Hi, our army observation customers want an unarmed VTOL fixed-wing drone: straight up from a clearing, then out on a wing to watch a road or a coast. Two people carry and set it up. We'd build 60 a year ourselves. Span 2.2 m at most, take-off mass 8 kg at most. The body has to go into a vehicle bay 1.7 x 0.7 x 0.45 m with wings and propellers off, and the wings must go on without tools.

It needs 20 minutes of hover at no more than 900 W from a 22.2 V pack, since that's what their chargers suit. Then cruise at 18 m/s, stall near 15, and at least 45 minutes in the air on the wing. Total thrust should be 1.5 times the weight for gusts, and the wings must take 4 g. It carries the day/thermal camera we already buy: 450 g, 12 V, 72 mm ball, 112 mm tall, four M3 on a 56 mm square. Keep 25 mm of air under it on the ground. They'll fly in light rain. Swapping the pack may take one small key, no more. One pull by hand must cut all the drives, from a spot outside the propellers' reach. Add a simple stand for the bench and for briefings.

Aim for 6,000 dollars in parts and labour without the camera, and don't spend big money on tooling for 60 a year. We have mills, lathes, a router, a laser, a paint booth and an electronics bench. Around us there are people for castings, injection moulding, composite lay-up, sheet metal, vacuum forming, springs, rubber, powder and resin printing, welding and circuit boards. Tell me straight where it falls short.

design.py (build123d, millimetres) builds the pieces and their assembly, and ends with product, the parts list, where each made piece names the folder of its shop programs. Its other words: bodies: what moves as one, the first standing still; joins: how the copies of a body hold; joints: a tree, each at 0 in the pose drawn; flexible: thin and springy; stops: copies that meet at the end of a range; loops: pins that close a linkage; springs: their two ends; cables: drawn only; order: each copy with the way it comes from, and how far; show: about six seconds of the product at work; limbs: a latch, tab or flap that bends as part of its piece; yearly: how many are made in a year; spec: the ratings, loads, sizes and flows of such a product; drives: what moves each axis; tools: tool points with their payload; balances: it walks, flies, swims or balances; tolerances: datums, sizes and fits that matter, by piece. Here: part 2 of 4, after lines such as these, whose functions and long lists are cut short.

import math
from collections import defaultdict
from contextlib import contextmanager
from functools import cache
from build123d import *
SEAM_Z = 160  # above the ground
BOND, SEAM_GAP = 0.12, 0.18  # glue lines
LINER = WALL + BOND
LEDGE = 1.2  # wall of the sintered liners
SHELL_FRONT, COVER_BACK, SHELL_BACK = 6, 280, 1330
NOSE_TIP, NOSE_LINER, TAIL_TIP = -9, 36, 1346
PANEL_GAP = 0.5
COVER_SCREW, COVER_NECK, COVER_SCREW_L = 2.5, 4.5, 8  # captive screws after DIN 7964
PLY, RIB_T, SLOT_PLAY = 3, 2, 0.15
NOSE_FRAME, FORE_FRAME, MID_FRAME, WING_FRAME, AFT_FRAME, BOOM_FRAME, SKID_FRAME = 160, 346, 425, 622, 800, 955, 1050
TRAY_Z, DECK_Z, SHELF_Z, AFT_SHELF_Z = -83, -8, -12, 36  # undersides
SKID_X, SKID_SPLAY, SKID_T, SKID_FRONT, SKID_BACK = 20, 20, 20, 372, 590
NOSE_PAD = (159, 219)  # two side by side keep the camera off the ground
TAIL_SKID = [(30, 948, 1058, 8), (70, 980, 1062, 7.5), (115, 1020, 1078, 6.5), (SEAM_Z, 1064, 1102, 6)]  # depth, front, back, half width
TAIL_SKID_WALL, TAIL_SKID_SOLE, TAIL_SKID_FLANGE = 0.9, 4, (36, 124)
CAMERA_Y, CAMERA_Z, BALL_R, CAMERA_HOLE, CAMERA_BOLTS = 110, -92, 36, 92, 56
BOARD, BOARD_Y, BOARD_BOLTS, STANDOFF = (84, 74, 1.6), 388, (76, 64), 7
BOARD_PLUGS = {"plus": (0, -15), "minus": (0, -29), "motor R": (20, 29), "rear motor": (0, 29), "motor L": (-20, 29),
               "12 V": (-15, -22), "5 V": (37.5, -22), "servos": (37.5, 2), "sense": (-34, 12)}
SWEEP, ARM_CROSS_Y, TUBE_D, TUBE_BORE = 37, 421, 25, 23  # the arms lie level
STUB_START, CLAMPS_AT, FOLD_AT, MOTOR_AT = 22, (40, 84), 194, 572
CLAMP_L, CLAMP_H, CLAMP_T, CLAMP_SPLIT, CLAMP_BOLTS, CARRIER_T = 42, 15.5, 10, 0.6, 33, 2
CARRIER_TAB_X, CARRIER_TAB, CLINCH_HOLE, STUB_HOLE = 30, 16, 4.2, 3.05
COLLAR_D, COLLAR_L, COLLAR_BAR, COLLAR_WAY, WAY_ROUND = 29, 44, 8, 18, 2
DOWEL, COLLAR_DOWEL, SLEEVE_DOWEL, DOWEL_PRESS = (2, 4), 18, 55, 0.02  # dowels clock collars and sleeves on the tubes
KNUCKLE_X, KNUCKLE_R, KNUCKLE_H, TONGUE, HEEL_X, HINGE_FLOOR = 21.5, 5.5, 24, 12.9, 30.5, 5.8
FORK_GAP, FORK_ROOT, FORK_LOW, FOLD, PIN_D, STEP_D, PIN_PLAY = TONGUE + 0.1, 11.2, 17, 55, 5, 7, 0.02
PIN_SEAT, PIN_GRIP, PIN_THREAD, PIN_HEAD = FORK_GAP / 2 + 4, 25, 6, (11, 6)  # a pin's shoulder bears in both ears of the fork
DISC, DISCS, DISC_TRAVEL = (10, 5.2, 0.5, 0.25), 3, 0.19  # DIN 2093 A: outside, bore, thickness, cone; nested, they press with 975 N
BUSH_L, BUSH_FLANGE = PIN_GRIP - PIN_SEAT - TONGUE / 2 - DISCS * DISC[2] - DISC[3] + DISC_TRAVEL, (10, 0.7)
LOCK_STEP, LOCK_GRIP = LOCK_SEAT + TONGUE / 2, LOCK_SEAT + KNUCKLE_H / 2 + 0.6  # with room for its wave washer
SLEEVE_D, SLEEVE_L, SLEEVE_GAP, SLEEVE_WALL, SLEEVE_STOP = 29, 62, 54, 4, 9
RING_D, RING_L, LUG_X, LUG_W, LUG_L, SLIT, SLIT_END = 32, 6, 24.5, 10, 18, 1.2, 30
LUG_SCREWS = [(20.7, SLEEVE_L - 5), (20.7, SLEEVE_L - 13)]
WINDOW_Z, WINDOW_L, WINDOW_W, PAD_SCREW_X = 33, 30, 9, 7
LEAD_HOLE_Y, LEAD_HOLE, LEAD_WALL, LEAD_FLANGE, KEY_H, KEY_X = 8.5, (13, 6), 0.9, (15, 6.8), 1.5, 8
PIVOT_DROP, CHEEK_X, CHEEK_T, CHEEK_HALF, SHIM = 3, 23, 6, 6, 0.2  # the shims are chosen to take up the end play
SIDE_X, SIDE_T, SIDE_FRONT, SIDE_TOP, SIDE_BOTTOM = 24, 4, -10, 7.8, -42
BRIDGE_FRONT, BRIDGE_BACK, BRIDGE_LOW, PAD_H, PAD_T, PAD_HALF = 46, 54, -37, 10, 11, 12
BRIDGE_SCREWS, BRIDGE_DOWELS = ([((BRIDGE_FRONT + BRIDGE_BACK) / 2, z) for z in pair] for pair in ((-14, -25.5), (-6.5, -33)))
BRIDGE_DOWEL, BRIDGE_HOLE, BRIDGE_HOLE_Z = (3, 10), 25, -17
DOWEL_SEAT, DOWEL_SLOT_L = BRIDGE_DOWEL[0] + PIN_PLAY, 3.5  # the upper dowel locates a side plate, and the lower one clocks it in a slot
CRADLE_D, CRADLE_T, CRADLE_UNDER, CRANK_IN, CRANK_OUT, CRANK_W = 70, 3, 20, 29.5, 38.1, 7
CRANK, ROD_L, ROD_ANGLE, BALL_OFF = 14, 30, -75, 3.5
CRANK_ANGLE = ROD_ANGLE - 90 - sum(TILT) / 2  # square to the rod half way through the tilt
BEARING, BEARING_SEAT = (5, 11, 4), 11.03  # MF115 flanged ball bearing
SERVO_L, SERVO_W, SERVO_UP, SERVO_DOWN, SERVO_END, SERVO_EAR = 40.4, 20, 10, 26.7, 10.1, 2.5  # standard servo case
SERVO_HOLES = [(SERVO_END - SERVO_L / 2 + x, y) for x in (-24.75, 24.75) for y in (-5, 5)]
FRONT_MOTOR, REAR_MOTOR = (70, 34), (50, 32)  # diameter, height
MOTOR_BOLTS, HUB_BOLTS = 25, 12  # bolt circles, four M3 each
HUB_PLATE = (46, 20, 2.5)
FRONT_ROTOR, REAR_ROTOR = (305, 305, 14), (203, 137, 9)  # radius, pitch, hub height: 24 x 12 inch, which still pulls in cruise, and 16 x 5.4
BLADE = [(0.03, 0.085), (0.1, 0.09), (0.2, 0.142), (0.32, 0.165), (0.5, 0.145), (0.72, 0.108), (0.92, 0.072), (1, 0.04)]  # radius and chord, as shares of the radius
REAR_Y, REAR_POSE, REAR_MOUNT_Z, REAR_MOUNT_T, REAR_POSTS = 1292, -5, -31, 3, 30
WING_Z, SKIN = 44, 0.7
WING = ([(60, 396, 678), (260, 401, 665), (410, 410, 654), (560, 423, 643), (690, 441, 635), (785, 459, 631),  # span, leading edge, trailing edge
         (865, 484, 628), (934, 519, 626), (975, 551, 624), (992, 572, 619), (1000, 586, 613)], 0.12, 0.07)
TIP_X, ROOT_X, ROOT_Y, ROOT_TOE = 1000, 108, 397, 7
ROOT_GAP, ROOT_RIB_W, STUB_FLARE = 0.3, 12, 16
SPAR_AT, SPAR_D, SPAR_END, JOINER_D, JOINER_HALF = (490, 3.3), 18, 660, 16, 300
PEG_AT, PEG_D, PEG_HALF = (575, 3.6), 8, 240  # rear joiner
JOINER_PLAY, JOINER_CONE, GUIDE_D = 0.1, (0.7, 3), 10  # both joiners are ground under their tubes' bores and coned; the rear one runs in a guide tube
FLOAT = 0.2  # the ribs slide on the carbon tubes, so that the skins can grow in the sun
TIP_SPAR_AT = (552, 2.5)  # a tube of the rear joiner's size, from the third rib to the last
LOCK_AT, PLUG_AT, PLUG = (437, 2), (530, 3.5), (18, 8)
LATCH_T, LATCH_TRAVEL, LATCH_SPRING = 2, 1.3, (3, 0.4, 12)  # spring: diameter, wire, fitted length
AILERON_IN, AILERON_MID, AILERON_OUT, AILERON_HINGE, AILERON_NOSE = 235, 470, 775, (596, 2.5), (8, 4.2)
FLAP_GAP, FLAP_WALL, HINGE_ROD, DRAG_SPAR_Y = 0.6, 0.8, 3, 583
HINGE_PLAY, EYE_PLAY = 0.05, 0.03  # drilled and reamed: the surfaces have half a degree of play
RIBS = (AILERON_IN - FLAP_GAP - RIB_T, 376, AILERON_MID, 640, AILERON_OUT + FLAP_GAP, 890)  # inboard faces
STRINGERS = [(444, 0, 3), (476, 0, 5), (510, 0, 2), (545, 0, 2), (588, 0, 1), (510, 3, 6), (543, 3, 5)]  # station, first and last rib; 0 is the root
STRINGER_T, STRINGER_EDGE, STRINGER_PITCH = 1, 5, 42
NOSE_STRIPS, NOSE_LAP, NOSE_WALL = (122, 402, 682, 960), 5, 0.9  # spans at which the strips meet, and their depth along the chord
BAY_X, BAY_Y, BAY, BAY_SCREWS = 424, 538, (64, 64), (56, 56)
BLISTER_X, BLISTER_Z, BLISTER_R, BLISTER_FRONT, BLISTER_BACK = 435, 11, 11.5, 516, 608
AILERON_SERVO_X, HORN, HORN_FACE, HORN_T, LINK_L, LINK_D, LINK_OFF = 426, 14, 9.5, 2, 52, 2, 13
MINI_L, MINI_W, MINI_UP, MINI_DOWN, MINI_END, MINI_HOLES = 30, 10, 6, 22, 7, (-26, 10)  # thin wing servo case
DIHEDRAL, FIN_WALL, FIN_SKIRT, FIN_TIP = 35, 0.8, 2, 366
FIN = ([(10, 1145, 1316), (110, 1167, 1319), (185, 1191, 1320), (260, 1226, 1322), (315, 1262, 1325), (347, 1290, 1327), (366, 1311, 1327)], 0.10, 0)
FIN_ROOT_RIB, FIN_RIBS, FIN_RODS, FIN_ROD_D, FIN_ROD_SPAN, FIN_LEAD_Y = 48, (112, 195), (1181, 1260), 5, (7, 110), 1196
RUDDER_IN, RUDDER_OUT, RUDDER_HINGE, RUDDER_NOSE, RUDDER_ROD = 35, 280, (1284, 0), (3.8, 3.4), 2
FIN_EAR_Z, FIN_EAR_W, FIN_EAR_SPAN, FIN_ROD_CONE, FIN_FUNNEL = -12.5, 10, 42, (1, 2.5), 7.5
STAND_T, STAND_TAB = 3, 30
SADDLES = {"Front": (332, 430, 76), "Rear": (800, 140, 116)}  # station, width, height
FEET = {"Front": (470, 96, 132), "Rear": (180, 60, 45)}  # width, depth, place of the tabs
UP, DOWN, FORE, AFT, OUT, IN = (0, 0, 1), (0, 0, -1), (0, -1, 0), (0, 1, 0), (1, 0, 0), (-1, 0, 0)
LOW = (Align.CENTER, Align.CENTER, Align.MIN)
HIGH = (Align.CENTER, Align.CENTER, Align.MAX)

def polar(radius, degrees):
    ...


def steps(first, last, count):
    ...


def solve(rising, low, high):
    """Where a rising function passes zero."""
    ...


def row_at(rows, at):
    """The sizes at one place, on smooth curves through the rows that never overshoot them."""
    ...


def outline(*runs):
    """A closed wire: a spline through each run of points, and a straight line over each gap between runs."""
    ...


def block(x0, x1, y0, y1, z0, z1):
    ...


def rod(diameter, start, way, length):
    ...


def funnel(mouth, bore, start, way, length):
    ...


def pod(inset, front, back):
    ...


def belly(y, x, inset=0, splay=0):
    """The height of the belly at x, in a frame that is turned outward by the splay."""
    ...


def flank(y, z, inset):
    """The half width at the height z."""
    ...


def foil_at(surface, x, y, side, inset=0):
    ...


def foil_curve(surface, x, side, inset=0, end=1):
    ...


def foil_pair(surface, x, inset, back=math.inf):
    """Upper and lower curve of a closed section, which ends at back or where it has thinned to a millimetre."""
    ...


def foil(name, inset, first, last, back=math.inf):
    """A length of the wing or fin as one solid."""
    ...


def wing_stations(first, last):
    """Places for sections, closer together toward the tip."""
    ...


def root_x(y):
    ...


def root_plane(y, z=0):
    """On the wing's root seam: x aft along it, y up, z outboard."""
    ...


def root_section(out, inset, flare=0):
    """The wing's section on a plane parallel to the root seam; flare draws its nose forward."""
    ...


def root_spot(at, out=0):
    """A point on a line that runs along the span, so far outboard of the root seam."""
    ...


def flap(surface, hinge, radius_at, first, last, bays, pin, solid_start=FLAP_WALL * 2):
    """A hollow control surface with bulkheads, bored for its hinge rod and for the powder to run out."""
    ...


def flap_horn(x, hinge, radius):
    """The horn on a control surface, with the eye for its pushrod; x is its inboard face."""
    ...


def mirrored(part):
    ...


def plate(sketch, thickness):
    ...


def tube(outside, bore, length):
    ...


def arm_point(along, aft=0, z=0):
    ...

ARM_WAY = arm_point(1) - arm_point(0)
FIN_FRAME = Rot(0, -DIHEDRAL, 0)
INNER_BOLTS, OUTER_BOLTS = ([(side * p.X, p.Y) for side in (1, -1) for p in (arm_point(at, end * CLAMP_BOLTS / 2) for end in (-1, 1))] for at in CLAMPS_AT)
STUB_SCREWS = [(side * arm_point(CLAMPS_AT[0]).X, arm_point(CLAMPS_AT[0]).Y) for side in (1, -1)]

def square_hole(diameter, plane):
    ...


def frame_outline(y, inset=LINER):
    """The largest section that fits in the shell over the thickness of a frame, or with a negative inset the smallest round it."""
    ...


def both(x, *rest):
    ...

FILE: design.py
@cache
def make_camera_deck():
    side = [(flank(y, DECK_Z, LINER), y) for y in steps(NOSE_LINER + 2, NOSE_FRAME + PLY, 16)]
    with BuildSketch() as shape:
        add(Face(outline(side, [(-x, y) for x, y in side[::-1]])))
        with Locations((0, CAMERA_Y)):
            Circle(26, mode=Mode.SUBTRACT)
            with GridLocations(CAMERA_BOLTS, CAMERA_BOLTS, 2, 2):
                Circle(1.7, mode=Mode.SUBTRACT)
        with Locations(*both(56, 84), *both(62, 143), (-60, 114)):
            Circle(12, mode=Mode.SUBTRACT)
    return plate(shape.sketch, PLY)


@cache
def make_skid():
    """A foam runner that stands splayed under the belly."""
    top = [(y, min(belly(y, x, 0, SKID_SPLAY) for x in steps(SKID_X - SKID_T / 2, SKID_X + SKID_T / 2, 4))) for y in steps(SKID_FRONT, SKID_BACK, 12)]
    c, s = polar(1, SKID_SPLAY)
    sole = -(SEAM_Z + (SKID_X - SKID_T / 2) * s) / c
    with BuildSketch() as shape:
        add(Face(outline(top, [(SKID_BACK - 25, sole)], [(SKID_FRONT + 40, sole)])))
        fillet(shape.vertices().group_by(Axis.Y)[0], 25)
    return plate(shape.sketch, SKID_T)


@cache
def make_nose_pad():
    front, back = NOSE_PAD
    top = [(y, belly(y, 0)) for y in steps(front, back, 6)]
    with BuildSketch() as shape:
        add(Face(outline(top, [(back - 6, -SEAM_Z)], [(front + 16, -SEAM_Z)])))
        fillet(shape.vertices().group_by(Axis.Y)[0], 10)
    return plate(shape.sketch, SKID_T)


@cache
def make_tail_skid():
    """A hollow fin under the boom, ahead of the rear rotor, which it keeps off the ground."""
    def blade(inset, first, last):
        def section(depth):
            front, back, half = row_at(TAIL_SKID, depth)
            with BuildSketch(Plane.XY.offset(-depth)) as shape:
                with Locations((0, (front + back) / 2)):
                    Ellipse(half - inset, (back - front) / 2 - 2 * inset)
            return shape.sketch.wire()

        return Solid.make_loft([section(depth) for depth in steps(first, last, 8)])

    top, front, back, _ = TAIL_SKID[0]
    with BuildPart() as skid:
        with BuildSketch():
            with Locations((0, (front + back) / 2)):
                SlotOverall(*TAIL_SKID_FLANGE[::-1], rotation=90)
        extrude(amount=-SEAM_Z)
        add(pod(-BOND - LEDGE, front - 20, back + 20), mode=Mode.INTERSECT)
        add(blade(0, top, SEAM_Z))
        add(blade(TAIL_SKID_WALL, top + 1, SEAM_Z - TAIL_SKID_SOLE), mode=Mode.SUBTRACT)
        add(pod(-BOND, front - 22, back + 22), mode=Mode.SUBTRACT)
    return skid.part


BOARD_SPOTS = [(x, BOARD_Y + y) for x in (-BOARD_BOLTS[0] / 2, BOARD_BOLTS[0] / 2) for y in (-BOARD_BOLTS[1] / 2, BOARD_BOLTS[1] / 2)]


@cache
def make_carrier_plate():
    front, back = FORE_FRAME + PLY, MID_FRAME
    side = [(66, front), (86, front + 32), (86, front + 46), (46, back)]
    with BuildSketch() as shape:
        Polygon(*side, *((-x, y) for x, y in side[::-1]), align=None)
        fillet(shape.vertices(), 4)
        with Locations(*both(CARRIER_TAB_X, front - PLY / 2), *both(CARRIER_TAB_X, back + PLY / 2)):
            Rectangle(CARRIER_TAB, PLY)
        with Locations(*INNER_BOLTS, *OUTER_BOLTS, *STUB_SCREWS):
            Circle(CLINCH_HOLE / 2, mode=Mode.SUBTRACT)
        with Locations(*BOARD_SPOTS):
            Circle(1.7, mode=Mode.SUBTRACT)
        with Locations((0, front + 15), (0, back - 19)):
            SlotOverall(50, 18, mode=Mode.SUBTRACT)
        with Locations(*both(54, 387)):
            Circle(11, mode=Mode.SUBTRACT)
    return plate(shape.sketch, CARRIER_T)


CLAMP_HOLES = [(3.2, -CLAMP_BOLTS / 2), (STUB_HOLE, 0), (3.2, CLAMP_BOLTS / 2)]  # the middle one is for the screw that locates the stub


@cache
def make_tube_clamp():
    with BuildPart() as clamp:
        with BuildSketch():
            with Locations((0, CLAMP_SPLIT / 2)):
                Rectangle(CLAMP_L, CLAMP_H - CLAMP_SPLIT / 2, align=(Align.CENTER, Align.MIN))
            Circle(TUBE_D / 2, mode=Mode.SUBTRACT)
        extrude(amount=CLAMP_T / 2, both=True)
        add([rod(d, (x, 0, 0), AFT, CLAMP_H) for d, x in CLAMP_HOLES], mode=Mode.SUBTRACT)
    return clamp.part


@cache
def make_power_board():
    with BuildSketch() as shape:
        RectangleRounded(*BOARD[:2], 3)
        with GridLocations(*BOARD_BOLTS, 2, 2):
            Circle(1.6, mode=Mode.SUBTRACT)
        with Locations(BOARD_PLUGS["plus"], BOARD_PLUGS["minus"]):  # for the battery's leads
            Circle(2.2, mode=Mode.SUBTRACT)
    return plate(shape.sketch, BOARD[2])


# ======== Arms and tilt heads

def knuckle_profile():
    """The hinge's bar seen along its pins: a knuckle at each end, with a heel that stops the fold."""
    heel = FOLD - 2.2  # the heel has the play of the floor to cross before it lands
    c, s = polar(KNUCKLE_R, heel - 90)
    foot = (KNUCKLE_X + c, s)
    rise = s + (HEEL_X - foot[0]) * math.tan(math.radians(heel))
    with BuildSketch() as half:
        with BuildLine():
            Polyline(foot, (HEEL_X, rise), (HEEL_X, COLLAR_BAR), (0, COLLAR_BAR), (0, 0), (KNUCKLE_X - KNUCKLE_R, 0))
            ThreePointArc((KNUCKLE_X - KNUCKLE_R, 0), (KNUCKLE_X, -KNUCKLE_R), foot)
        make_face()
        fillet(half.vertices().sort_by_distance((KNUCKLE_X - KNUCKLE_R, 0))[0], 3.2)
        mirror(about=Plane.YZ)
    return half.sketch


def collar_plan():
    with BuildSketch() as plan:
        Circle(COLLAR_D / 2)
        Rectangle(2 * HEEL_X, KNUCKLE_H)
        Polygon((0, -KNUCKLE_H / 2), (FORK_ROOT, -FORK_LOW), (HEEL_X, -FORK_LOW), (HEEL_X, -KNUCKLE_H / 2), align=None)
        fillet([v for v in plan.vertices() if abs(math.hypot(v.X, v.Y) - COLLAR_D / 2) < 0.01], 6.5)
    return plan.sketch


def knuckle_gaps():
    """What is cut down to the floor: the fork's slot at +x, and both sides of the tongue at -x."""
    with BuildSketch() as gaps:
        with Locations((FORK_ROOT, 0)):
            RectangleRounded(HEEL_X, FORK_GAP, 3.2, align=(Align.MIN, Align.CENTER))
        with Locations((-30, TONGUE / 2 + 10), (-30, -TONGUE / 2 - 10)):
            RectangleRounded(40, 20, 3.2)
    return gaps.sketch


@cache
def make_hinge_half():
    """Half of an arm's folding hinge. Its mate is the same piece, turned about. The edges of the way for the leads are rounded and chamfered."""
    with BuildPart() as half:
        extrude(Plane.XY.offset(COLLAR_BAR) * collar_plan(), amount=-COLLAR_BAR - KNUCKLE_R - 1)
        with BuildSketch(Plane.XZ):
            add(knuckle_profile())
        extrude(amount=COLLAR_D, both=True, mode=Mode.INTERSECT)
        Cylinder(COLLAR_D / 2, COLLAR_L, align=LOW)
        with BuildSketch(Plane.XY.offset(HINGE_FLOOR)):
            add(knuckle_gaps())
        extrude(amount=-15, mode=Mode.SUBTRACT)
        with Locations((0, 0, COLLAR_L)):
            CounterBoreHole(COLLAR_WAY / 2, (TUBE_D + BOND) / 2, COLLAR_L - COLLAR_BAR)
        chamfer(half.edges().group_by(Axis.Z)[-1], 0.4)
        mouth, throat = half.edges().filter_by(GeomType.CIRCLE).filter_by(lambda edge: abs(edge.radius - COLLAR_WAY / 2) < 0.01).sort_by(Axis.Z)
        fillet(mouth, WAY_ROUND)
        add(funnel(COLLAR_WAY + 2, COLLAR_WAY - 2, throat.arc_center, DOWN, 2), mode=Mode.SUBTRACT)
        add([rod(PIN_D, (x, -PIN_SEAT, 0), AFT, KNUCKLE_H) for x in (-KNUCKLE_X, KNUCKLE_X)], mode=Mode.SUBTRACT)
        add([rod(STEP_D, (KNUCKLE_X, 0, 0), AFT, KNUCKLE_H), rod(DOWEL[0] - DOWEL_PRESS, (0, 0, COLLAR_DOWEL), AFT, COLLAR_D)], mode=Mode.SUBTRACT)
        add(rod(4, (KNUCKLE_X, -KNUCKLE_H, 0), AFT, KNUCKLE_H), mode=Mode.SUBTRACT)  # M4
    return half.part


def turned(profile):
    """A round piece from its outline of radius and height."""
    with BuildPart() as part:
        with BuildSketch(Plane.XZ):
            Polygon(*profile, align=None)
        revolve(axis=Axis.Z)
    return part.part


LOCK_SHANK, LOCK_BODY, LOCK_RELIEF = PIN_D - PIN_PLAY, STEP_D - PIN_PLAY, (3, 1.6)  # the thread's relief: diameter, width
LOCK_SCREW = [(0, -PIN_THREAD), (1.6, -PIN_THREAD), (2, 0.4 - PIN_THREAD), (2, -LOCK_RELIEF[1]), (LOCK_RELIEF[0] / 2, -LOCK_RELIEF[1]), (LOCK_RELIEF[0] / 2, 0),
              (LOCK_SHANK / 2 - 0.4, 0), (LOCK_SHANK / 2, 0.4), (LOCK_SHANK / 2, LOCK_STEP), (LOCK_BODY / 2, LOCK_STEP), (LOCK_BODY / 2, LOCK_GRIP),
              (PIN_HEAD[0] / 2, LOCK_GRIP), (PIN_HEAD[0] / 2, LOCK_GRIP + PIN_HEAD[1]), (0, LOCK_GRIP + PIN_HEAD[1])]


@cache
def make_arm_lock():
    """A knurled, stepped screw, M4. It pins the hinge's rear knuckle, and its step clamps the tongue on the lower ear."""
    return turned(LOCK_SCREW)


@cache
def make_friction_bush():
    """Slides in the pivot's upper ear. The disc springs press it on the tongue, whose friction of 1.4 N m or more keeps the arm folded."""
    (flange, thick), bore, body = BUSH_FLANGE, PIN_D / 2, LOCK_BODY / 2
    return turned([(bore, 0), (body, 0), (body, BUSH_L - thick), (flange / 2, BUSH_L - thick), (flange / 2, BUSH_L), (bore, BUSH_L)])


def sleeve_plan(diameter, lug):
    with BuildSketch() as plan:
        Circle(diameter / 2)
        Rectangle(lug, LUG_W, align=(Align.MIN, Align.CENTER))
        fillet([v for v in plan.vertices() if 0 < v.X < diameter / 2 and abs(abs(v.Y) - LUG_W / 2) < 0.01], 6.2)
    return plan.sketch


def sleeve_window():
    with BuildSketch() as window:
        with Locations((0, WINDOW_Z)):
            SlotOverall(WINDOW_L, WINDOW_W, rotation=90)
    return window.sketch


def lead_holes():
    with BuildSketch() as holes:
        with Locations((0, LEAD_HOLE_Y), (0, -LEAD_HOLE_Y)):
            SlotOverall(*LEAD_HOLE)
    return holes.sketch


def key_slots():
    """Across the sleeve's end: one takes the bridge's pad, and the other the flanges of the lead bushes."""
    with BuildSketch() as slots:
        Rectangle(2 * RING_D, PAD_H + 0.04)
        Rectangle(2 * KEY_X, 2 * RING_D)
    return slots.sketch


SAW_R, SAW_X = 25, 35  # the slit runs out on the radius of its saw


@cache
def make_tilt_sleeve():
    """Clamps the tube's end and carries the head, which four keys clock. It is turned over for the other side."""
    with BuildPart() as sleeve:
        extrude(sleeve_plan(SLEEVE_D, LUG_X), amount=SLEEVE_L)
        with BuildSketch():
            Rectangle(3 * LUG_X, 3 * LUG_X)
            Circle(RING_D / 2, mode=Mode.SUBTRACT)
        extrude(amount=SLEEVE_L - LUG_L, mode=Mode.SUBTRACT)
        with Locations((0, 0, -KEY_H)):
            Cylinder(RING_D / 2, KEY_H + RING_L, align=LOW)
        add([rod(TUBE_D, (0, 0, SLEEVE_STOP), UP, SLEEVE_L), rod(TUBE_BORE, (0, 0, SLEEVE_WALL), UP, SLEEVE_L)], mode=Mode.SUBTRACT)
        chamfer(sleeve.faces().sort_by(Axis.Z)[-1].inner_wires()[0].edges(), 0.4)
        with BuildSketch(Plane.XZ):
            add(sleeve_window())
            with Locations(*LUG_SCREWS):
                Circle(1.6)
        extrude(amount=RING_D, both=True, mode=Mode.SUBTRACT)
        with BuildSketch(Plane.XZ):
            with Locations((SAW_X, SLIT_END + 30)):
                SlotCenterToCenter(60, 2 * SAW_R, rotation=90)
        extrude(amount=SLIT / 2, both=True, mode=Mode.SUBTRACT)
        extrude(key_slots(), amount=KEY_H, dir=DOWN, mode=Mode.SUBTRACT)
        with BuildSketch():
            with Locations(*both(PAD_SCREW_X, 0)):
                Circle(2.15)
            add(lead_holes())
        extrude(amount=SLEEVE_WALL + 1, mode=Mode.SUBTRACT)
        add(rod(DOWEL[0] - DOWEL_PRESS, (0, -RING_D, SLEEVE_DOWEL), AFT, 2 * RING_D), mode=Mode.SUBTRACT)
    return sleeve.part


@cache
def make_lead_bush():
    """Lines a hole in the sleeve's end, and is rounded where the leads bend."""
    long, wide = LEAD_HOLE
    with BuildPart() as bush:
        with BuildSketch():
            SlotOverall(long - BOND, wide - BOND)
        extrude(amount=SLEEVE_WALL)
        with BuildSketch():
            SlotOverall(*LEAD_FLANGE)
        extrude(amount=-KEY_H)
        with BuildSketch():
            SlotOverall(long - 2 * LEAD_WALL, wide - 2 * LEAD_WALL)
        extrude(amount=2 * SLEEVE_WALL, both=True, mode=Mode.SUBTRACT)
        for end, radius in ((0, 1), (-1, 0.5)):
            fillet(bush.faces().sort_by(Axis.Z)[end].inner_wires()[0].edges(), radius)
    return bush.part


def pad_point(aft, deep=0, z=PIVOT_DROP):
    """On the bridge's pad, which the sleeve's end is screwed to."""
    return arm_point(MOTOR_AT - SLEEVE_GAP + deep, aft, z) - arm_point(MOTOR_AT)


def bridge_plan():
    def meets(y, deep):
        return pad_point(solve(lambda aft: pad_point(aft, deep).Y - y, 0, 60), deep)

    corners = [meets(BRIDGE_BACK, 0), pad_point(-PAD_HALF), pad_point(-PAD_HALF, PAD_T), meets(BRIDGE_FRONT, PAD_T)]
    with BuildSketch() as plan:
        Polygon((SIDE_X, BRIDGE_FRONT), (SIDE_X, BRIDGE_BACK), *((p.X, p.Y) for p in corners), align=None)
        fillet(plan.vertices().sort_by_distance((corners[3].X, corners[3].Y))[0], 6)
    return plan.sketch


@cache
def make_bridge_r():
    """Ties the two side plates, and turns the arm's sweep so that the tilt axis lies along the span."""
    with BuildPart() as bridge:
        with BuildSketch(Plane.XY.offset(PIVOT_DROP - PAD_H / 2)):
            add(bridge_plan())
        extrude(amount=PAD_H)
        with BuildSketch(Plane.XY.offset(BRIDGE_LOW)):
            add(bridge_plan())
            Rectangle(2 * SIDE_X, 200, mode=Mode.INTERSECT)
            with Locations((0, BRIDGE_FRONT)):
                Rectangle(200, 100, align=(Align.CENTER, Align.MIN), mode=Mode.INTERSECT)
        extrude(amount=PIVOT_DROP - BRIDGE_LOW)
        add([rod(4, pad_point(aft), ARM_WAY, PAD_T + 1) for aft in (-PAD_SCREW_X, PAD_SCREW_X)], mode=Mode.SUBTRACT)  # M4
        add([rod(3, (side * SIDE_X, y, z), (-side, 0, 0), 9) for side in (1, -1) for y, z in BRIDGE_SCREWS], mode=Mode.SUBTRACT)  # M3
        add([rod(BRIDGE_DOWEL[0] - DOWEL_PRESS, (side * SIDE_X, y, z), (-side, 0, 0), 7) for side in (1, -1) for y, z in BRIDGE_DOWELS], mode=Mode.SUBTRACT)
        add(rod(BRIDGE_HOLE, (0, BRIDGE_FRONT - 1, BRIDGE_HOLE_Z), AFT, 12), mode=Mode.SUBTRACT)
    return bridge.part


@cache
def make_bridge_l():
    return mirrored(make_bridge_r())


SERVO_AXIS, CRANK_EYE = polar(ROD_L, ROD_ANGLE), polar(CRANK, CRANK_ANGLE)
SERVO_SCREWS = [(SERVO_AXIS[0] - x, SERVO_AXIS[1] + y) for x, y in SERVO_HOLES]
SIDE_WINDOW, SIDE_SHOULDER = (24, -10.5), PIVOT_DROP - PAD_H / 2 - 0.4  # the bridge's pad passes over the shoulder
UPPER_DOWEL, LOWER_DOWEL = BRIDGE_DOWELS


@cache
def make_side_plate():
    with BuildSketch() as shape:
        crest = [(30, SIDE_SHOULDER), (9, SIDE_TOP), (SIDE_FRONT, SIDE_TOP)]
        Polygon((SIDE_FRONT, SIDE_BOTTOM), (BRIDGE_BACK - 4, SIDE_BOTTOM), (BRIDGE_BACK, BRIDGE_LOW), (BRIDGE_BACK, SIDE_SHOULDER), *crest, align=None)
        fillet([shape.vertices().sort_by_distance(corner)[0] for corner in crest], 8)
        fillet([*shape.vertices().group_by(Axis.Y)[0], shape.vertices().sort_by_distance((BRIDGE_BACK, SIDE_SHOULDER))[0]], 2.5)
        Circle(BEARING_SEAT / 2, mode=Mode.SUBTRACT)
        with Locations((SERVO_AXIS[0] - SERVO_END + SERVO_L / 2, SERVO_AXIS[1])):
            RectangleRounded(SERVO_L + 0.5, SERVO_W + 0.5, 0.8, mode=Mode.SUBTRACT)
        with Locations(SIDE_WINDOW):
            SlotOverall(26, 8, mode=Mode.SUBTRACT)
        with Locations(*SERVO_SCREWS):
            Circle(1.5, mode=Mode.SUBTRACT)  # M3
        with Locations(*BRIDGE_SCREWS):
            Circle(1.6, mode=Mode.SUBTRACT)
        with Locations(UPPER_DOWEL):
            Circle(DOWEL_SEAT / 2, mode=Mode.SUBTRACT)
        with Locations(LOWER_DOWEL):
            SlotOverall(DOWEL_SLOT_L, DOWEL_SEAT, rotation=90, mode=Mode.SUBTRACT)  # H9 across its flanks, tried with pin gauges
    return plate(shape.sketch, SIDE_T)


MOTOR_HOLES = [polar(MOTOR_BOLTS / 2, angle) for angle in range(45, 360, 90)]
HUB_HOLES = [polar(HUB_BOLTS / 2, angle) for angle in range(0, 360, 90)]
CRADLE_BORE, CRADLE_VENT = 10, 12
CRADLE_VENTS = [polar(24, angle) for angle in (50, 90, 130, 235, 270, 305)]


def cradle_plan():
    with BuildSketch() as plan:
        Circle(CRADLE_D / 2)
        with Locations((0, CRANK_EYE[0])):
            Rectangle(2 * CRANK_OUT, CRANK_W)
        fillet([v for v in plan.vertices() if abs(math.hypot(v.X, v.Y) - CRADLE_D / 2) < 0.01 and v.Y < -1], 3.2)
    return plan.sketch


@cache
def make_cradle():
    """The motor's seat, with two cheeks on the tilt axis and a crank lug at each side."""
    with BuildPart() as cradle:
        with BuildSketch(Plane.XY.offset(CRADLE_UNDER)):
            add(cradle_plan())
            Circle(CRADLE_BORE / 2, mode=Mode.SUBTRACT)
            with Locations(*MOTOR_HOLES):
                Circle(1.6, mode=Mode.SUBTRACT)
            with Locations(*CRADLE_VENTS):
                Circle(CRADLE_VENT / 2, mode=Mode.SUBTRACT)
        extrude(amount=CRADLE_T)
        with Locations(*both(CHEEK_X - CHEEK_T / 2, 0, CRADLE_UNDER)):
            Box(CHEEK_T, 2 * CHEEK_HALF, CRADLE_UNDER + CHEEK_HALF, align=HIGH)
        with Locations(*both((CRANK_IN + CRANK_OUT) / 2, CRANK_EYE[0], CRADLE_UNDER)):
            Box(CRANK_OUT - CRANK_IN, CRANK_W, CRADLE_UNDER - CRANK_EYE[1] + CRANK_W / 2, align=HIGH)
        add([rod(4, (-40, 0, 0), OUT, 80), rod(3, (-40, *CRANK_EYE), OUT, 80)], mode=Mode.SUBTRACT)  # M4, M3
    return cradle.part


@cache
def make_hub_plate():
    with BuildSketch() as shape:
        SlotOverall(*HUB_PLATE[:2])
        Circle(2.05, mode=Mode.SUBTRACT)
        with Locations(*HUB_HOLES):
            Circle(1.6, mode=Mode.SUBTRACT)
    return plate(shape.sketch, HUB_PLATE[2])


@cache
def make_rear_mount():
    """Carries the rear motor under the boom."""
    with BuildPart() as mount:
        with BuildSketch() as shape:
            Polygon(*both(6, REAR_POSTS + 5), (-17, 12), (-17, -12), *both(-6, -REAR_POSTS - 5), (17, -12), (17, 12), align=None)
            fillet(shape.vertices(), 4)
            Circle(4.5, mode=Mode.SUBTRACT)
            with Locations((0, REAR_POSTS), (0, -REAR_POSTS)):
                Circle(1.7, mode=Mode.SUBTRACT)
        extrude(amount=REAR_MOUNT_T)
        with Locations(*((x, y, REAR_MOUNT_T) for x, y in MOTOR_HOLES)):
            CounterSinkHole(1.6, 3.36, counter_sink_angle=90)
    return mount.part


# ======== Wing

def skin_room(side, first):
    """What a wing skin encloses, run on past its rim."""
    def section(x):
        curve = foil_curve(WING, x, side, SKIN)
        return outline(curve, [(x, curve[-1].Y + 1, -3 * side)], [(x, curve[0].Y - 0.3, -3 * side)])

    return Solid.make_loft([section(x) for x in wing_stations(first, TIP_X - SKIN)])


def skin_cuts(side):
    """In plan: the root, the aileron's bay and, in the upper skin, the servo bay with the slot for the pushrod."""
    hinge, out = AILERON_HINGE[0], ROOT_GAP / 2
    with BuildSketch() as cuts:
        Polygon((0, 380), (root_x(380) + out, 380), (root_x(700) + out, 700), (0, 700), align=None)
        inner, outer = AILERON_IN - FLAP_GAP, AILERON_OUT + FLAP_GAP
        Polygon((inner, hinge - 0.75 * AILERON_NOSE[0]), (outer, hinge - 0.8 * AILERON_NOSE[1]), (outer, 700), (inner, 700), align=None)
        fillet([v for v in cuts.vertices() if v.X > inner - 1 and v.Y < hinge], 2)  # the cutter's radius
        if side > 0:
            with Locations((BAY_X, BAY_Y)):
                RectangleRounded(*BAY, 5)
            with Locations((BLISTER_X, hinge - 15)):
                Rectangle(15, 40)
    return cuts.sketch


def wing_skin(side):
    with BuildPart() as skin:
        add(Solid.make_loft([outline(foil_curve(WING, x, side)) for x in wing_stations(66, TIP_X)]))
        add(skin_room(side, 64), mode=Mode.SUBTRACT)
        extrude(skin_cuts(side), amount=30, both=True, mode=Mode.SUBTRACT)
    return skin.part


@cache
def make_upper_skin_r():
    return wing_skin(1)


@cache
def make_upper_skin_l():
    return mirrored(make_upper_skin_r())


@cache
def make_lower_skin_r():
    return wing_skin(-1)


@cache
def make_lower_skin_l():
    return mirrored(make_lower_skin_r())


LEAD_AT = (527, 3.5)  # the servo lead's way through the ribs


def nose_curve(x, inset):
    lead, trail = row_at(WING[0], x)
    upper, lower = (foil_curve(WING, x, side, inset, NOSE_LAP / (trail - lead)) for side in (1, -1))
    return upper[:0:-2] + lower[::2]


@cache
def make_nose_strip(number, side):
    """Laps both skins behind the leading edge; a wing has three."""
    first, last = NOSE_STRIPS[number - 1] + 0.2, NOSE_STRIPS[number]
    with BuildPart() as strip:
        add(Solid.make_loft([outline(nose_curve(x, SKIN + BOND), nose_curve(x, SKIN + BOND + NOSE_WALL)[::-1]) for x in steps(first, last, 18)]))
    return strip.part if side > 0 else mirrored(strip.part)


def mid_height(x, y):
    return sum(foil_at(WING, x, y, side).Z for side in (1, -1)) / 2

@cache
def make_stringer(number):
    """A web from skin to skin, halved into the ribs that it crosses."""
    y, first, last = STRINGERS[number - 1]
    start = RIBS[first - 1] + RIB_T if first else root_x(y) + ROOT_RIB_W + 0.4

    def edge(x, side):
        return side * min(side * foil_at(WING, x, at, side, SKIN + BOND).Z for at in (y, y + STRINGER_T))

    walls = [start, *RIBS[first:last]]
    with BuildSketch() as shape:
        add(Face(outline(*([(x, edge(x, side)) for x in steps(start, walls[-1], 16)[::side]] for side in (1, -1)))))
        for x in walls[1:-1]:
            with Locations((x + RIB_T / 2, mid_height(x, y))):
                Rectangle(RIB_T + SLOT_PLAY, 30, align=(Align.CENTER, Align.MAX), mode=Mode.SUBTRACT)
        for a, b in zip(walls, walls[1:]):
            posts = steps(a + 4, b - 2, round((b - a) / STRINGER_PITCH))
            for near, far in zip(posts, posts[1:]):
                if (height := min(edge(far, 1) - edge(far, -1) - 2 * STRINGER_EDGE, 18)) > 4:
                    with Locations(((near + far) / 2, mid_height(far, y))):
                        SlotOverall(far - near - 6, round(height), mode=Mode.SUBTRACT)
    return plate(shape.sketch, STRINGER_T)


RIB_WINDOWS = {1: (426, 460, 527, 558), 2: (430, 460, 527, 564), 3: (432, 460, 527), 4: (459, 527), 5: (493, 527), 6: (527,)}


@cache
def make_rib(number):
    """Ribs 1 and 5 close the aileron's bay, and rib 3 carries its middle hinge."""
    x, short = RIBS[number - 1] + RIB_T, number in (2, 3, 4)
    top, bottom = foil_pair(WING, x, SKIN + BOND, DRAG_SPAR_Y if short else math.inf)
    holes = [(SPAR_D + FLOAT, SPAR_AT)] * (x < SPAR_END) + [(GUIDE_D + FLOAT, PEG_AT)] * (x < PEG_HALF) + [(HINGE_ROD + HINGE_PLAY, AILERON_HINGE)] * (number in (1, 3, 5))
    holes += [(PEG_D + (BOND if number == 3 else FLOAT), TIP_SPAR_AT)] * (number >= 3)
    for y in RIB_WINDOWS[number]:
        high, low = (foil_at(WING, x, y, side, SKIN).Z for side in (1, -1))
        holes.append((min(round(high - low - 7), 12 if y > LEAD_AT[0] else 16), (y, (high + low) / 2)))
    with BuildSketch() as shape:
        add(Face(outline([(p.Y, p.Z) for p in top], [(p.Y, p.Z) for p in bottom])))
        with Locations((nose_curve(x, SKIN + BOND + NOSE_WALL)[0].Y + 0.3, 0)):
            Rectangle(40, 40, align=(Align.MAX, Align.CENTER), mode=Mode.SUBTRACT)
        for y in (y for y, first, last in STRINGERS if first < number < last):
            with Locations((y + STRINGER_T / 2, mid_height(x - RIB_T, y))):
                Rectangle(STRINGER_T + SLOT_PLAY, 30, align=(Align.CENTER, Align.MIN), mode=Mode.SUBTRACT)
        if number == 3:
            with Locations(((DRAG_SPAR_Y - 4 + AILERON_HINGE[0]) / 2, AILERON_HINGE[1])):
                SlotCenterToCenter(AILERON_HINGE[0] - DRAG_SPAR_Y + 4, 8)
        for diameter, at in holes:
            with Locations(at):
                Circle(diameter / 2, mode=Mode.SUBTRACT)
    return plate(shape.sketch, RIB_T)


@cache
def make_drag_spar():
    """Closes the wing ahead of the aileron."""
    spans = steps(RIBS[0] + RIB_T, RIBS[4], 10)
    edges = [[(x, foil_at(WING, x, DRAG_SPAR_Y + STRINGER_T, side, SKIN + BOND).Z) for x in spans[::side]] for side in (1, -1)]
    with BuildSketch() as shape:
        add(Face(outline(*edges)))
        with Locations((AILERON_MID + RIB_T / 2, AILERON_HINGE[1])):
            Rectangle(RIB_T + SLOT_PLAY, 8 + SLOT_PLAY, mode=Mode.SUBTRACT)
    return plate(shape.sketch, STRINGER_T)


def plug_room(first, last, grow):
    w, h = PLUG[0] / 2 + grow, PLUG[1] / 2 + grow
    x, y, z = root_spot(PLUG_AT)
    return block(x + first, x + last, y - w, y + w, z - h, z + h)


@cache
def make_root_rib_r():
    """Closes the wing's root, and holds the spar, the guide tube, the lock pin and the plug."""
    face, inset = ROOT_GAP, SKIN + BOND
    with BuildPart() as room:
        add(Solid.make_loft([root_section(out, inset + LEDGE) for out in (face + 1.5, ROOT_RIB_W + 1)], ruled=True))
        add([rod(d, root_spot(at, -5), OUT, 30) for d, at in ((SPAR_D + 4, SPAR_AT), (GUIDE_D + 4, PEG_AT), (10, LOCK_AT))], mode=Mode.SUBTRACT)
        add(plug_room(-5, 25, 1.5), mode=Mode.SUBTRACT)
    with BuildPart() as rib:
        add(Solid.make_loft([root_section(out, inset) for out in (face, ROOT_RIB_W)], ruled=True))
        add(room.part, mode=Mode.SUBTRACT)
        add([rod(d, root_spot(at, out), OUT, 30) for d, at, out in ((SPAR_D + BOND, SPAR_AT, 4), (GUIDE_D + BOND, PEG_AT, 4), (4 + BOND, LOCK_AT, -5))], mode=Mode.SUBTRACT)
        add([funnel(bore + 4, bore, root_spot(at, -1.5), OUT, 6) for bore, at in ((JOINER_D, SPAR_AT), (PEG_D, PEG_AT))], mode=Mode.SUBTRACT)
        add([plug_room(-5, 25, BOND / 2), rod(7, root_spot(LOCK_AT, 1), IN, 5)], mode=Mode.SUBTRACT)
    return rib.part


@cache
def make_root_rib_l():
    return mirrored(make_root_rib_r())


LATCH_PLANE = root_plane(LOCK_AT[0] + 0.45, LOCK_AT[1]).offset(-ROOT_GAP - RIB_T)  # the pin crosses the toed-in latch a little further aft
LATCH_BOX, LATCH_TAB = (-8, 12, 6), (2, 8, -18)  # front, back, half height; front, back, tip


@cache
def make_wing_stub_r():
    """Fairs the wing into the pod, and houses the wing's latch and socket."""
    face, on_latch = -ROOT_GAP - RIB_T, Location(LATCH_PLANE)
    front, back, high = LATCH_BOX
    outs = steps(face, -56, 4)
    with BuildPart() as room:
        add(Solid.make_loft([root_section(out - 1.4, LEDGE, STUB_FLARE * (out / 40) ** 2) for out in outs]))
        add([on_latch * block(front - 2, back + 14, -20, high + 2, -5, 1), plug_room(-13, 0, 1.5)], mode=Mode.SUBTRACT)
    with BuildPart() as stub:
        add(Solid.make_loft([root_section(out, 0, STUB_FLARE * (out / 40) ** 2) for out in outs]))
        add(room.part, mode=Mode.SUBTRACT)
        add(Pos(0, 0, -WING_Z) * pod(-BOND, 350, 700), mode=Mode.SUBTRACT)
        add([rod(d, root_spot(at, 5), IN, 20) for d, at in ((JOINER_D + 0.3, SPAR_AT), (PEG_D + 0.3, PEG_AT), (5.2, LOCK_AT))], mode=Mode.SUBTRACT)
        add(plug_room(-20, 5, BOND / 2), mode=Mode.SUBTRACT)
        add(on_latch * block(front, back + LATCH_TRAVEL + 0.5, -high - 0.15, high + 0.15, -LATCH_T - 0.25, 1), mode=Mode.SUBTRACT)
        add(on_latch * block(LATCH_TAB[0] - 0.3, LATCH_TAB[1] + LATCH_TRAVEL, -25, 0, -LATCH_T - 0.25, 1), mode=Mode.SUBTRACT)
        add(on_latch * block(back - 1, back + LATCH_SPRING[2], -1.7, 1.7, -3.4, 1), mode=Mode.SUBTRACT)
    return stub.part


@cache
def make_wing_stub_l():
    return mirrored(make_wing_stub_r())


@cache
def make_root_plate():
    """The dark plate on the stub's end, which also shuts the latch in."""
    plane = root_plane(ROOT_Y).offset(-ROOT_GAP - RIB_T)

    def on_plate(at):
        return plane.to_local_coords(root_spot(at, -ROOT_GAP - RIB_T / 2)).X, at[1]

    with BuildSketch() as shape:
        add(plane.to_local_coords(Face(root_section(-ROOT_GAP - RIB_T, 0))))
        for diameter, at in ((JOINER_D + 0.6, SPAR_AT), (PEG_D + 0.6, PEG_AT), (5.5, LOCK_AT)):
            with Locations(on_plate(at)):
                Circle(diameter / 2, mode=Mode.SUBTRACT)
        with Locations(on_plate(PLUG_AT)):
            Rectangle(PLUG[0] + 1, PLUG[1] + 0.6, mode=Mode.SUBTRACT)
    return plate(shape.sketch, RIB_T)


WING_PIN = [(0, -11), (1.7, -11), (2, -10.7), (2, 0), (2.5, 0), (2.5, 3), (1.5, 3), (1.5, 5.9), (2.5, 5.9), (2.5, 6.5), (0.8, 10.5), (0, 10.5)]


@cache
def make_wing_pin():
    """Its cone pushes the latch aside until that drops into the groove."""
    return turned(WING_PIN)


@cache
def make_wing_latch():
    """A sliding plate; the tab under the stub is pushed aft to free the wing."""
    front, back, high = LATCH_BOX
    left, right, tip = LATCH_TAB
    with BuildSketch() as shape:
        Polygon((front, -high), (left, -high), (left, tip), (right, tip), (right, -high), (back, -high), (back, high), (front, high), align=None)
        fillet(shape.vertices().group_by(Axis.Y)[0], 2)
        with Locations((0.1 - LATCH_TRAVEL, 0)):
            Circle(2.9, mode=Mode.SUBTRACT)
    return plate(shape.sketch, LATCH_T)


@cache
def make_latch_spring():
    diameter, wire, length = LATCH_SPRING
    return tube(diameter, diameter - 2 * wire, length)


def aileron_nose(x):
    return AILERON_NOSE[0] + (AILERON_NOSE[1] - AILERON_NOSE[0]) * (x - AILERON_IN) / (AILERON_OUT - AILERON_IN)


@cache
def make_inner_aileron_r():
    """An aileron is sintered in two lengths that meet at its middle hinge."""
    horn = AILERON_SERVO_X + HORN_FACE - HORN_T
    with BuildPart() as aileron:
        add(flap(WING, AILERON_HINGE, aileron_nose, AILERON_IN, AILERON_MID - 0.3, 3, HINGE_ROD))
        add(flap_horn(horn, AILERON_HINGE, aileron_nose(horn)))
    return aileron.part


@cache
def make_inner_aileron_l():
    return mirrored(make_inner_aileron_r())


@cache
def make_outer_aileron_r():
    with BuildPart() as aileron:
        add(flap(WING, AILERON_HINGE, aileron_nose, AILERON_MID - 0.2, AILERON_OUT, 4, HINGE_ROD, solid_start=4.5))
        add(block(AILERON_MID - 1, AILERON_MID + RIB_T + 0.3, DRAG_SPAR_Y, AILERON_HINGE[0] + 13, -20, 20), mode=Mode.SUBTRACT)
    return aileron.part


@cache
def make_outer_aileron_l():
    return mirrored(make_outer_aileron_r())


def bay_spot(x, y):
    here, aft, out = (foil_at(WING, x + dx, y + dy, 1) for dx, dy in ((0, 0), (0, 1), (1, 0)))
    return Plane(here, x_dir=out - here, z_dir=(out - here).cross(aft - here))


BAY_SPOTS = [bay_spot(BAY_X + i * BAY_SCREWS[0] / 2, BAY_Y + j * BAY_SCREWS[1] / 2) for i in (-1, 1) for j in (-1, 1)]
AILERON_SERVO_Y = AILERON_HINGE[0] - LINK_L


def bay_wing(inset):
    return foil("wing", inset, BAY_X - 50 - inset, BAY_X + 50 + inset)


@cache
def make_servo_frame_r():
    """Stands between the skins: a ledge and four posts for the hatch, and a wall for the servo."""
    z, y, inset = AILERON_HINGE[1], AILERON_SERVO_Y, SKIN + BOND
    with BuildPart() as tray:
        with BuildSketch(Plane.XY.offset(z)):
            with Locations((BAY_X, BAY_Y)):
                RectangleRounded(BAY[0] + 10, BAY[1] + 10, 6)
                RectangleRounded(BAY[0] - 10, BAY[1] - 12, 6, mode=Mode.SUBTRACT)
        extrude(amount=25)
        add(bay_wing(inset + LEDGE), mode=Mode.SUBTRACT)
        add([rod(6, (spot.origin.X, spot.origin.Y, -20), UP, 45) for spot in BAY_SPOTS])
        add(block(AILERON_SERVO_X - 5, AILERON_SERVO_X, BAY_Y - BAY[1] / 2, BAY_Y + BAY[1] / 2, -20, 25))
        add(bay_wing(inset), mode=Mode.INTERSECT)
        add(block(AILERON_SERVO_X - 6, AILERON_SERVO_X + 1, y + MINI_END - MINI_L - 0.2, y + MINI_END + 0.2, z - MINI_W / 2 - 0.1, 25), mode=Mode.SUBTRACT)
        add([rod(1.7, (AILERON_SERVO_X + 1, y + dy, z), IN, 8) for dy in MINI_HOLES], mode=Mode.SUBTRACT)
        add([rod(1.7, spot.origin, -spot.z_dir, 9) for spot in BAY_SPOTS], mode=Mode.SUBTRACT)
    return tray.part


@cache
def make_servo_frame_l():
    return mirrored(make_servo_frame_r())


def blister(inset):
    nose = 28
    with BuildPart() as body:
        with BuildSketch(Plane.YZ.offset(BLISTER_X)) as profile:
            with Locations((BLISTER_FRONT + nose, BLISTER_Z)):
                Ellipse(nose - 2 * inset, BLISTER_R - inset)
                Rectangle(BLISTER_BACK - BLISTER_FRONT - nose + inset, 2 * (BLISTER_R - inset), align=(Align.MIN, Align.CENTER))
                Rectangle(200, BLISTER_R, align=(Align.CENTER, Align.MAX), mode=Mode.INTERSECT)
        revolve(profile.sketch, Axis((BLISTER_X, 0, BLISTER_Z), AFT))
    return body.part


@cache
def make_servo_hatch_r():
    """The lid of the servo bay, with the blister over horns and pushrod."""
    with BuildPart() as hood:
        add(blister(0))
        add(bay_wing(-0.15), mode=Mode.SUBTRACT)
        with BuildSketch(Plane.YZ):
            Polygon((AILERON_HINGE[0] - 9, 0), (AILERON_HINGE[0] - 9, BLISTER_Z), (BLISTER_BACK + 1, BLISTER_Z + 9), (BLISTER_BACK + 1, 0), align=None)
        extrude(amount=500, mode=Mode.SUBTRACT)
    with BuildPart() as hatch:
        with BuildSketch(Plane.XY.offset(AILERON_HINGE[1])):
            with Locations((BAY_X, BAY_Y)):
                RectangleRounded(BAY[0] - 2 * PANEL_GAP, BAY[1] - 2 * PANEL_GAP, 4.5)
        extrude(amount=25)
        add(bay_wing(-0.3), mode=Mode.INTERSECT)
        add(bay_wing(SKIN), mode=Mode.SUBTRACT)
        add(hood.part)
        add(blister(FLAP_WALL), mode=Mode.SUBTRACT)
        add([rod(*square_hole(2.4, spot)) for spot in BAY_SPOTS], mode=Mode.SUBTRACT)
    return hatch.part


@cache
def make_servo_hatch_l():
    return mirrored(make_servo_hatch_r())


LINK_BEND, LINK_LEG = 3, 10


@cache
def make_pushrod():
    """A wire with a leg at each end."""
    with BuildPart() as wire:
        with BuildLine() as path:
            FilletPolyline((0, 0, -LINK_LEG), (0, 0, 0), (LINK_L, 0, 0), (LINK_L, 0, -LINK_LEG), radius=LINK_BEND)
        with BuildSketch(Plane.XY.offset(-LINK_LEG)):
            Circle(LINK_D / 2)
        sweep(path=path.line)
    return wire.part


# ======== Tail

def rudder_nose(x):
    return RUDDER_NOSE[0] + (RUDDER_NOSE[1] - RUDDER_NOSE[0]) * (x - RUDDER_IN) / (RUDDER_OUT - RUDDER_IN)


RUDDER_SERVO_Y = RUDDER_HINGE[0] - LINK_L
RUDDER_EAR = (FIN_ROOT_RIB, FIN_ROOT_RIB + 3)


@cache
def make_fin_r():
    hinge, root, y = RUDDER_HINGE[0], FIN_ROOT_RIB, RUDDER_SERVO_Y
    cut = hinge - RUDDER_NOSE[0] - 0.5
    with BuildPart() as room:
        add(foil("fin", FIN_WALL, root + 1, RUDDER_OUT - 2, cut - 1.2))
        add([block(x, x + t, 1100, 1400, -20, 20) for x, t in ((root, 2), *((x, 1) for x in FIN_RIBS))], mode=Mode.SUBTRACT)
        add([rod(FIN_ROD_D + 2.4, (root, at, 0), OUT, FIN_RIBS[0] - root) for at in FIN_RODS], mode=Mode.SUBTRACT)
        add([rod(5.5, (root, y + dy, 0), OUT, 8) for dy in MINI_HOLES], mode=Mode.SUBTRACT)
    with BuildPart() as ear:
        with BuildSketch(Plane.YZ.offset(FIN_EAR_SPAN)):
            with Locations((FIN_RODS[0], FIN_EAR_Z)):
                Circle(FIN_EAR_W / 2)
                Rectangle(FIN_EAR_W, 6, align=(Align.CENTER, Align.MIN))
                Circle(1.7, mode=Mode.SUBTRACT)
        extrude(amount=-12)
        add(FIN_FRAME.inverse() * pod(-0.03, 1160, 1200), mode=Mode.SUBTRACT)
    with BuildPart() as fin:
        add(foil("fin", 0, 14, FIN_TIP))
        add([room.part, foil("fin", FIN_SKIRT, 12, root, cut - 1.2)], mode=Mode.SUBTRACT)
        add(foil("fin", FIN_WALL, RUDDER_OUT + 22, FIN_TIP - 20), mode=Mode.SUBTRACT)
        add(FIN_FRAME.inverse() * pod(-0.3, 1120, SHELL_BACK + 4), mode=Mode.SUBTRACT)
        add(ear.part)
        add(block(0, RUDDER_OUT + FLAP_GAP, cut, 1400, -20, 20), mode=Mode.SUBTRACT)
        with BuildSketch(Plane.YZ.offset(RUDDER_EAR[0])):
            with Locations((hinge - 2.5, 0)):
                SlotCenterToCenter(5, 5.6)
        extrude(amount=RUDDER_EAR[1] - RUDDER_EAR[0])
        add(block(0, root + 3, y + MINI_END - MINI_L - 0.2, y + MINI_END + 0.2, -MINI_W / 2 - 0.15, MINI_W / 2 + 0.15), mode=Mode.SUBTRACT)
        add(block(0, root - 4, y - 11, y + 11, 3, 20), mode=Mode.SUBTRACT)  # slot for the servo's horn
        add([rod(1.7, (root - 1, y + dy, 0), OUT, 8) for dy in MINI_HOLES], mode=Mode.SUBTRACT)
        add([rod(FIN_ROD_D + BOND, (0, at, 0), OUT, FIN_ROD_SPAN[1]) for at in FIN_RODS], mode=Mode.SUBTRACT)
        add([rod(9, (root - 1, FIN_LEAD_Y, 0), OUT, 4), rod(RUDDER_ROD + HINGE_PLAY, (root - 1, hinge, 0), OUT, 5), rod(RUDDER_ROD + 0.15, (RUDDER_OUT, hinge, 0), OUT, 10)], mode=Mode.SUBTRACT)
        add([rod(d, (x - 1, at, 0), OUT, 3) for x in FIN_RIBS for d, at in ((6, 1238), (4.4, 1269))], mode=Mode.SUBTRACT)  # ways out for the powder
        add(rod(4, (RUDDER_OUT - 6, hinge - 11, 0), (1, 0.1, 0), 30), mode=Mode.SUBTRACT)
    return fin.part


@cache
def make_fin_l():
    return mirrored(make_fin_r())


@cache
def make_ruddervator_r():
    with BuildPart() as rudder:
        add(flap(FIN, RUDDER_HINGE, rudder_nose, RUDDER_IN, RUDDER_OUT, 3, RUDDER_ROD, solid_start=RUDDER_EAR[1] + 2 - RUDDER_IN))
        add(block(RUDDER_EAR[0] - 0.3, RUDDER_EAR[1] + 0.3, 1200, RUDDER_HINGE[0] + 3.4, -20, 20), mode=Mode.SUBTRACT)
        add(flap_horn(FIN_ROOT_RIB - HORN_FACE, RUDDER_HINGE, RUDDER_NOSE[0]))
    return rudder.part


@cache
def make_ruddervator_l():
    return mirrored(make_ruddervator_r())


# ======== Display stand

@cache
def make_stand_foot(which):
    width, depth, tab = FEET[which]
    with BuildSketch() as shape:
        with Locations((0, 10 - depth / 2)):
            RectangleRounded(width, depth, 4)
        with Locations(*both(tab, 0)):
            Rectangle(STAND_TAB + SLOT_PLAY, STAND_T + SLOT_PLAY, mode=Mode.SUBTRACT)
    return plate(shape.sketch, STAND_T)


@cache
def make_saddle(which):
    y, width, height = SADDLES[which]
    with BuildSketch() as shape:
        with Locations((0, STAND_T + height / 2)):
            Rectangle(width, height)
        fillet(shape.vertices().group_by(Axis.Y)[-1], 4)
        with Locations(*both(FEET[which][2], STAND_T / 2)):
            Rectangle(STAND_TAB, STAND_T)
        with Locations((0, SEAM_Z)):
            add(frame_outline(y - STAND_T / 2, -0.05), mode=Mode.SUBTRACT)
    return plate(shape.sketch, STAND_T)


# ======== Bought parts

HEADS = {"ISO4762": {3: (5.5, 3, 2.5), 4: (7, 4, 3)}, "ISO7380": {3: (5.7, 1.65, 2)}, "ISO7045": {2: (4, 1.6, 0)}, "TAPPING": {2.2: (4.2, 1.8, 0)},
         "SERVO": {2.2: (4, 2, 1.5)}}  # head diameter, height, key


def with_socket(part, top, key, deep):
    """A screw with its hexagon socket, or with a cross recess if it takes no key."""
    with BuildPart() as screw:
        add(part)
        with BuildSketch(Plane.XY.offset(top)):
            if key:
                RegularPolygon(key / 2, 6, major_radius=False)
            else:
                Rectangle(2, 0.5)
                Rectangle(0.5, 2)
        extrude(amount=-deep, mode=Mode.SUBTRACT)
    return screw.part


@cache
def make_screw(name):
    standard, size = name.split()
    d, length = map(float, size.lstrip("M").split("x"))
    shank = [(0, -length), (d / 2 - 0.3, -length), (d / 2, 0.3 - length)]
    if standard == "DIN7964":
        neck = [(d / 2, -COVER_NECK), (0.35 * d, 0.4 - COVER_NECK), (0.35 * d, 0)]
        return with_socket(turned([*shank, *neck, (2.35, 0), (2.35, 0.2), (2, 0.9), (1.1, 1.4), (0, 1.4)]), 1.4, 1.5, 0.9)
    if standard == "ISO10642":
        return with_socket(turned([*shank, (d / 2, -1.86), (3.36, 0), (0, 0)]), 0, 2, 1.2)
    across, high, key = HEADS[standard][d]
    r = across / 2
    crown = [(r, high - 0.3), (r - 0.3, high)] if standard == "ISO4762" else [(r, 0.3), (0.85 * r, 0.65 * high), (0.5 * r, high)]
    return with_socket(turned([*shank, (d / 2, 0), (r, 0), *crown, (0, high)]), high, key, 0.55 * high)


@cache
def make_shoulder_screw(grip, thread):
    r = PIN_D / 2 - 0.01
    return with_socket(turned([(0, -thread), (2, -thread), (2, 0), (r, 0), (r, grip), (4.2, grip), (4.2, grip + 3), (0, grip + 3)]), grip + 3, 2.5, 2)


@cache
def make_hexagon(across, bore, height, collar=0):
    """A nut, lock nut or standoff."""
    with BuildPart() as part:
        with BuildSketch():
            RegularPolygon(across / 2, 6, major_radius=False)
        extrude(amount=height)
        if collar:
            Cylinder(across / 2 - 0.2, height + collar, align=LOW)
        Hole(bore / 2)
    return part.part


@cache
def make_insert(size, length):
    return turned([(size / 2, 0), (size / 2 + 0.5, 0), (size / 2 + 0.5, -length), (size / 2, -length)])


@cache
def make_tube(outside, bore, length):
    return tube(outside, bore, length)


@cache
def make_coned(outside, bore, length, cone):
    """A tube or rod with a lead-in at each end."""
    r, tip = outside / 2, outside / 2 - cone[0]
    return turned([(bore / 2, 0), (tip, 0), (r, cone[1]), (r, length - cone[1]), (tip, length), (bore / 2, length)])


@cache
def make_arm_tube(length, holes):
    """Its holes, given by diameter and place, lie in one line along its top."""
    with BuildPart() as pipe:
        add(tube(TUBE_D, TUBE_BORE, length))
        add([rod(d, (0, 0, z), AFT, TUBE_D) for d, z in holes], mode=Mode.SUBTRACT)
    return pipe.part


@cache
def make_clinch_nut():
    return turned([(1.5, -0.9), (CLINCH_HOLE / 2, -0.9), (CLINCH_HOLE / 2, 0), (3.15, 0), (3.15, 1.5), (1.5, 1.5)])


@cache
def make_dowel(diameter, length):
    return make_coned(diameter, 0, length, (diameter / 10, diameter / 10))


@cache
def make_disc_spring():
    """Drawn unloaded."""
    outside, bore, thick, cone = DISC
    return turned([(outside / 2, 0), (outside / 2, thick), (bore / 2, thick + cone), (bore / 2, cone)])


@cache
def make_bearing_outer():
    _, outside, wide = BEARING
    balls = [(3.75, wide / 2 + 0.6), (3.2, wide / 2), (3.75, wide / 2 - 0.6)]
    return turned([(3.75, 0), (outside / 2, 0), (outside / 2, wide - 0.8), (6.3, wide - 0.8), (6.3, wide), (4.6, wide), (4.6, wide - 0.3), (3.75, wide - 0.3), *balls])


@cache
def make_bearing_inner():
    bore, _, wide = BEARING
    return turned([(bore / 2, 0), (3.7, 0), (3.7, wide / 2 - 0.6), (3.15, wide / 2), (3.7, wide / 2 + 0.6), (3.7, wide), (bore / 2, wide)])


def motor_bearing_places(motor):
    return 0.5, motor[1] - 13


@cache
def make_motor_base(motor):
    """The foot of an outrunner with its bearing tube and the stump of its leads."""
    diameter, height = motor
    with BuildPart() as base:
        Cylinder(diameter / 2 - 1, 4, align=LOW)
        Cylinder(8, height - 9, align=LOW)
        if motor == FRONT_MOTOR:
            add(block(-diameter / 2 - 6.5, -diameter / 2 + 3, -4, 4, 0.2, 4.4))
            add(rod(8, (-diameter / 2 - 4.5, -4, 4.2), AFT, 8))
        Hole(4.6)
        add([rod(13, (0, 0, z - 0.5 * (z < 1)), UP, 4 + 0.5 * (z < 1)) for z in motor_bearing_places(motor)], mode=Mode.SUBTRACT)
        with Locations(*MOTOR_HOLES):
            Cylinder(1.5, 4, align=LOW, mode=Mode.SUBTRACT)
    return base.part


@cache
def make_motor_windings(motor):
    """The stator."""
    diameter, height = motor
    teeth, r = (24 if motor == FRONT_MOTOR else 18), diameter / 2 - 4
    with BuildPart() as stator:
        with BuildSketch(Plane.XY.offset(7)):
            Circle(0.6 * r)
            with PolarLocations(0.76 * r, teeth):
                Rectangle(0.44 * r, 2.9 * r / teeth)
            Circle(8, mode=Mode.SUBTRACT)
        extrude(amount=height - 17)
    return stator.part


@cache
def make_motor_bell(motor):
    """The turning part: bell, magnets, shaft and the seat for the rotor."""
    diameter, height = motor
    r, lid = diameter / 2, height - 7
    with BuildPart() as bell:
        add(turned([(0, 0.5), (3, 0.5), (3, lid), (r - 1.5, lid - 1), (r - 1.5, 5), (r, 5), (r, lid), (r - 2.5, lid + 2.5), (13, lid + 4), (11, height),
                    (2, height), (2, height + 6), (0, height + 6)]))
        with BuildSketch(Plane.XY.offset(7)):
            with PolarLocations(r - 2.3, 28 if motor == FRONT_MOTOR else 22):
                Rectangle(2, 0.15 * r)
        extrude(amount=height - 17)
        with BuildSketch(Plane.XY.offset(lid - 2)):
            with PolarLocations((r + 10) / 2, 6, start_angle=30):
                SlotOverall(0.42 * r, 0.42 * r - 7, rotation=90) if motor == FRONT_MOTOR else Circle(2.5)
        extrude(amount=10, mode=Mode.SUBTRACT)
        with Locations(*((x, y, height) for x, y in HUB_HOLES)):
            Cylinder(1.5, 6.5, align=HIGH, mode=Mode.SUBTRACT)
    return bell.part


@cache
def make_rotor(rotor, hand):
    """Two twisted blades on a hub; hand 1 turns anticlockwise seen from above."""
    radius, pitch, hub = rotor

    def section(share):
        r, chord = share * radius, row_at(BLADE, share)[0] * radius
        root = min(max((share - 0.05) / 0.17, 0), 1)
        root = root * root * (3 - 2 * root)
        twist = root * min(math.atan(pitch / (2 * math.pi * r)), 0.4)
        thick = (1 - root) * (hub - 2) + root * max(0.09 * chord * (1.3 - share), 1.2)
        z = hub / 2 + root * (0.2 * hub + 0.016 * radius * share ** 2)

        def point(angle, side):
            c, s = polar(1, angle)
            ahead, up = chord * (0.5 * c - 0.08 * root), side * thick / 2 * s * (1 + 0.35 * root * c) + 0.03 * root * chord * s * s
            return r, hand * (ahead * math.cos(twist) - up * math.sin(twist)), z + ahead * math.sin(twist) + up * math.cos(twist)

        return outline(*([point(angle, side) for angle in steps(0, 180, 8)][::side] for side in (1, -1)))

    blade = Solid.make_loft([section(share) for share in steps(0.03, 1, 28)])
    with BuildPart() as part:
        with BuildSketch():
            SlotOverall(HUB_PLATE[0] * radius / FRONT_ROTOR[0] + 2, 0.095 * radius)
        extrude(amount=hub)
        add([blade, blade.rotate(Axis.Z, 180)])
        Hole(2.05)
        with Locations(*HUB_HOLES):
            Hole(1.6)
    return part.part
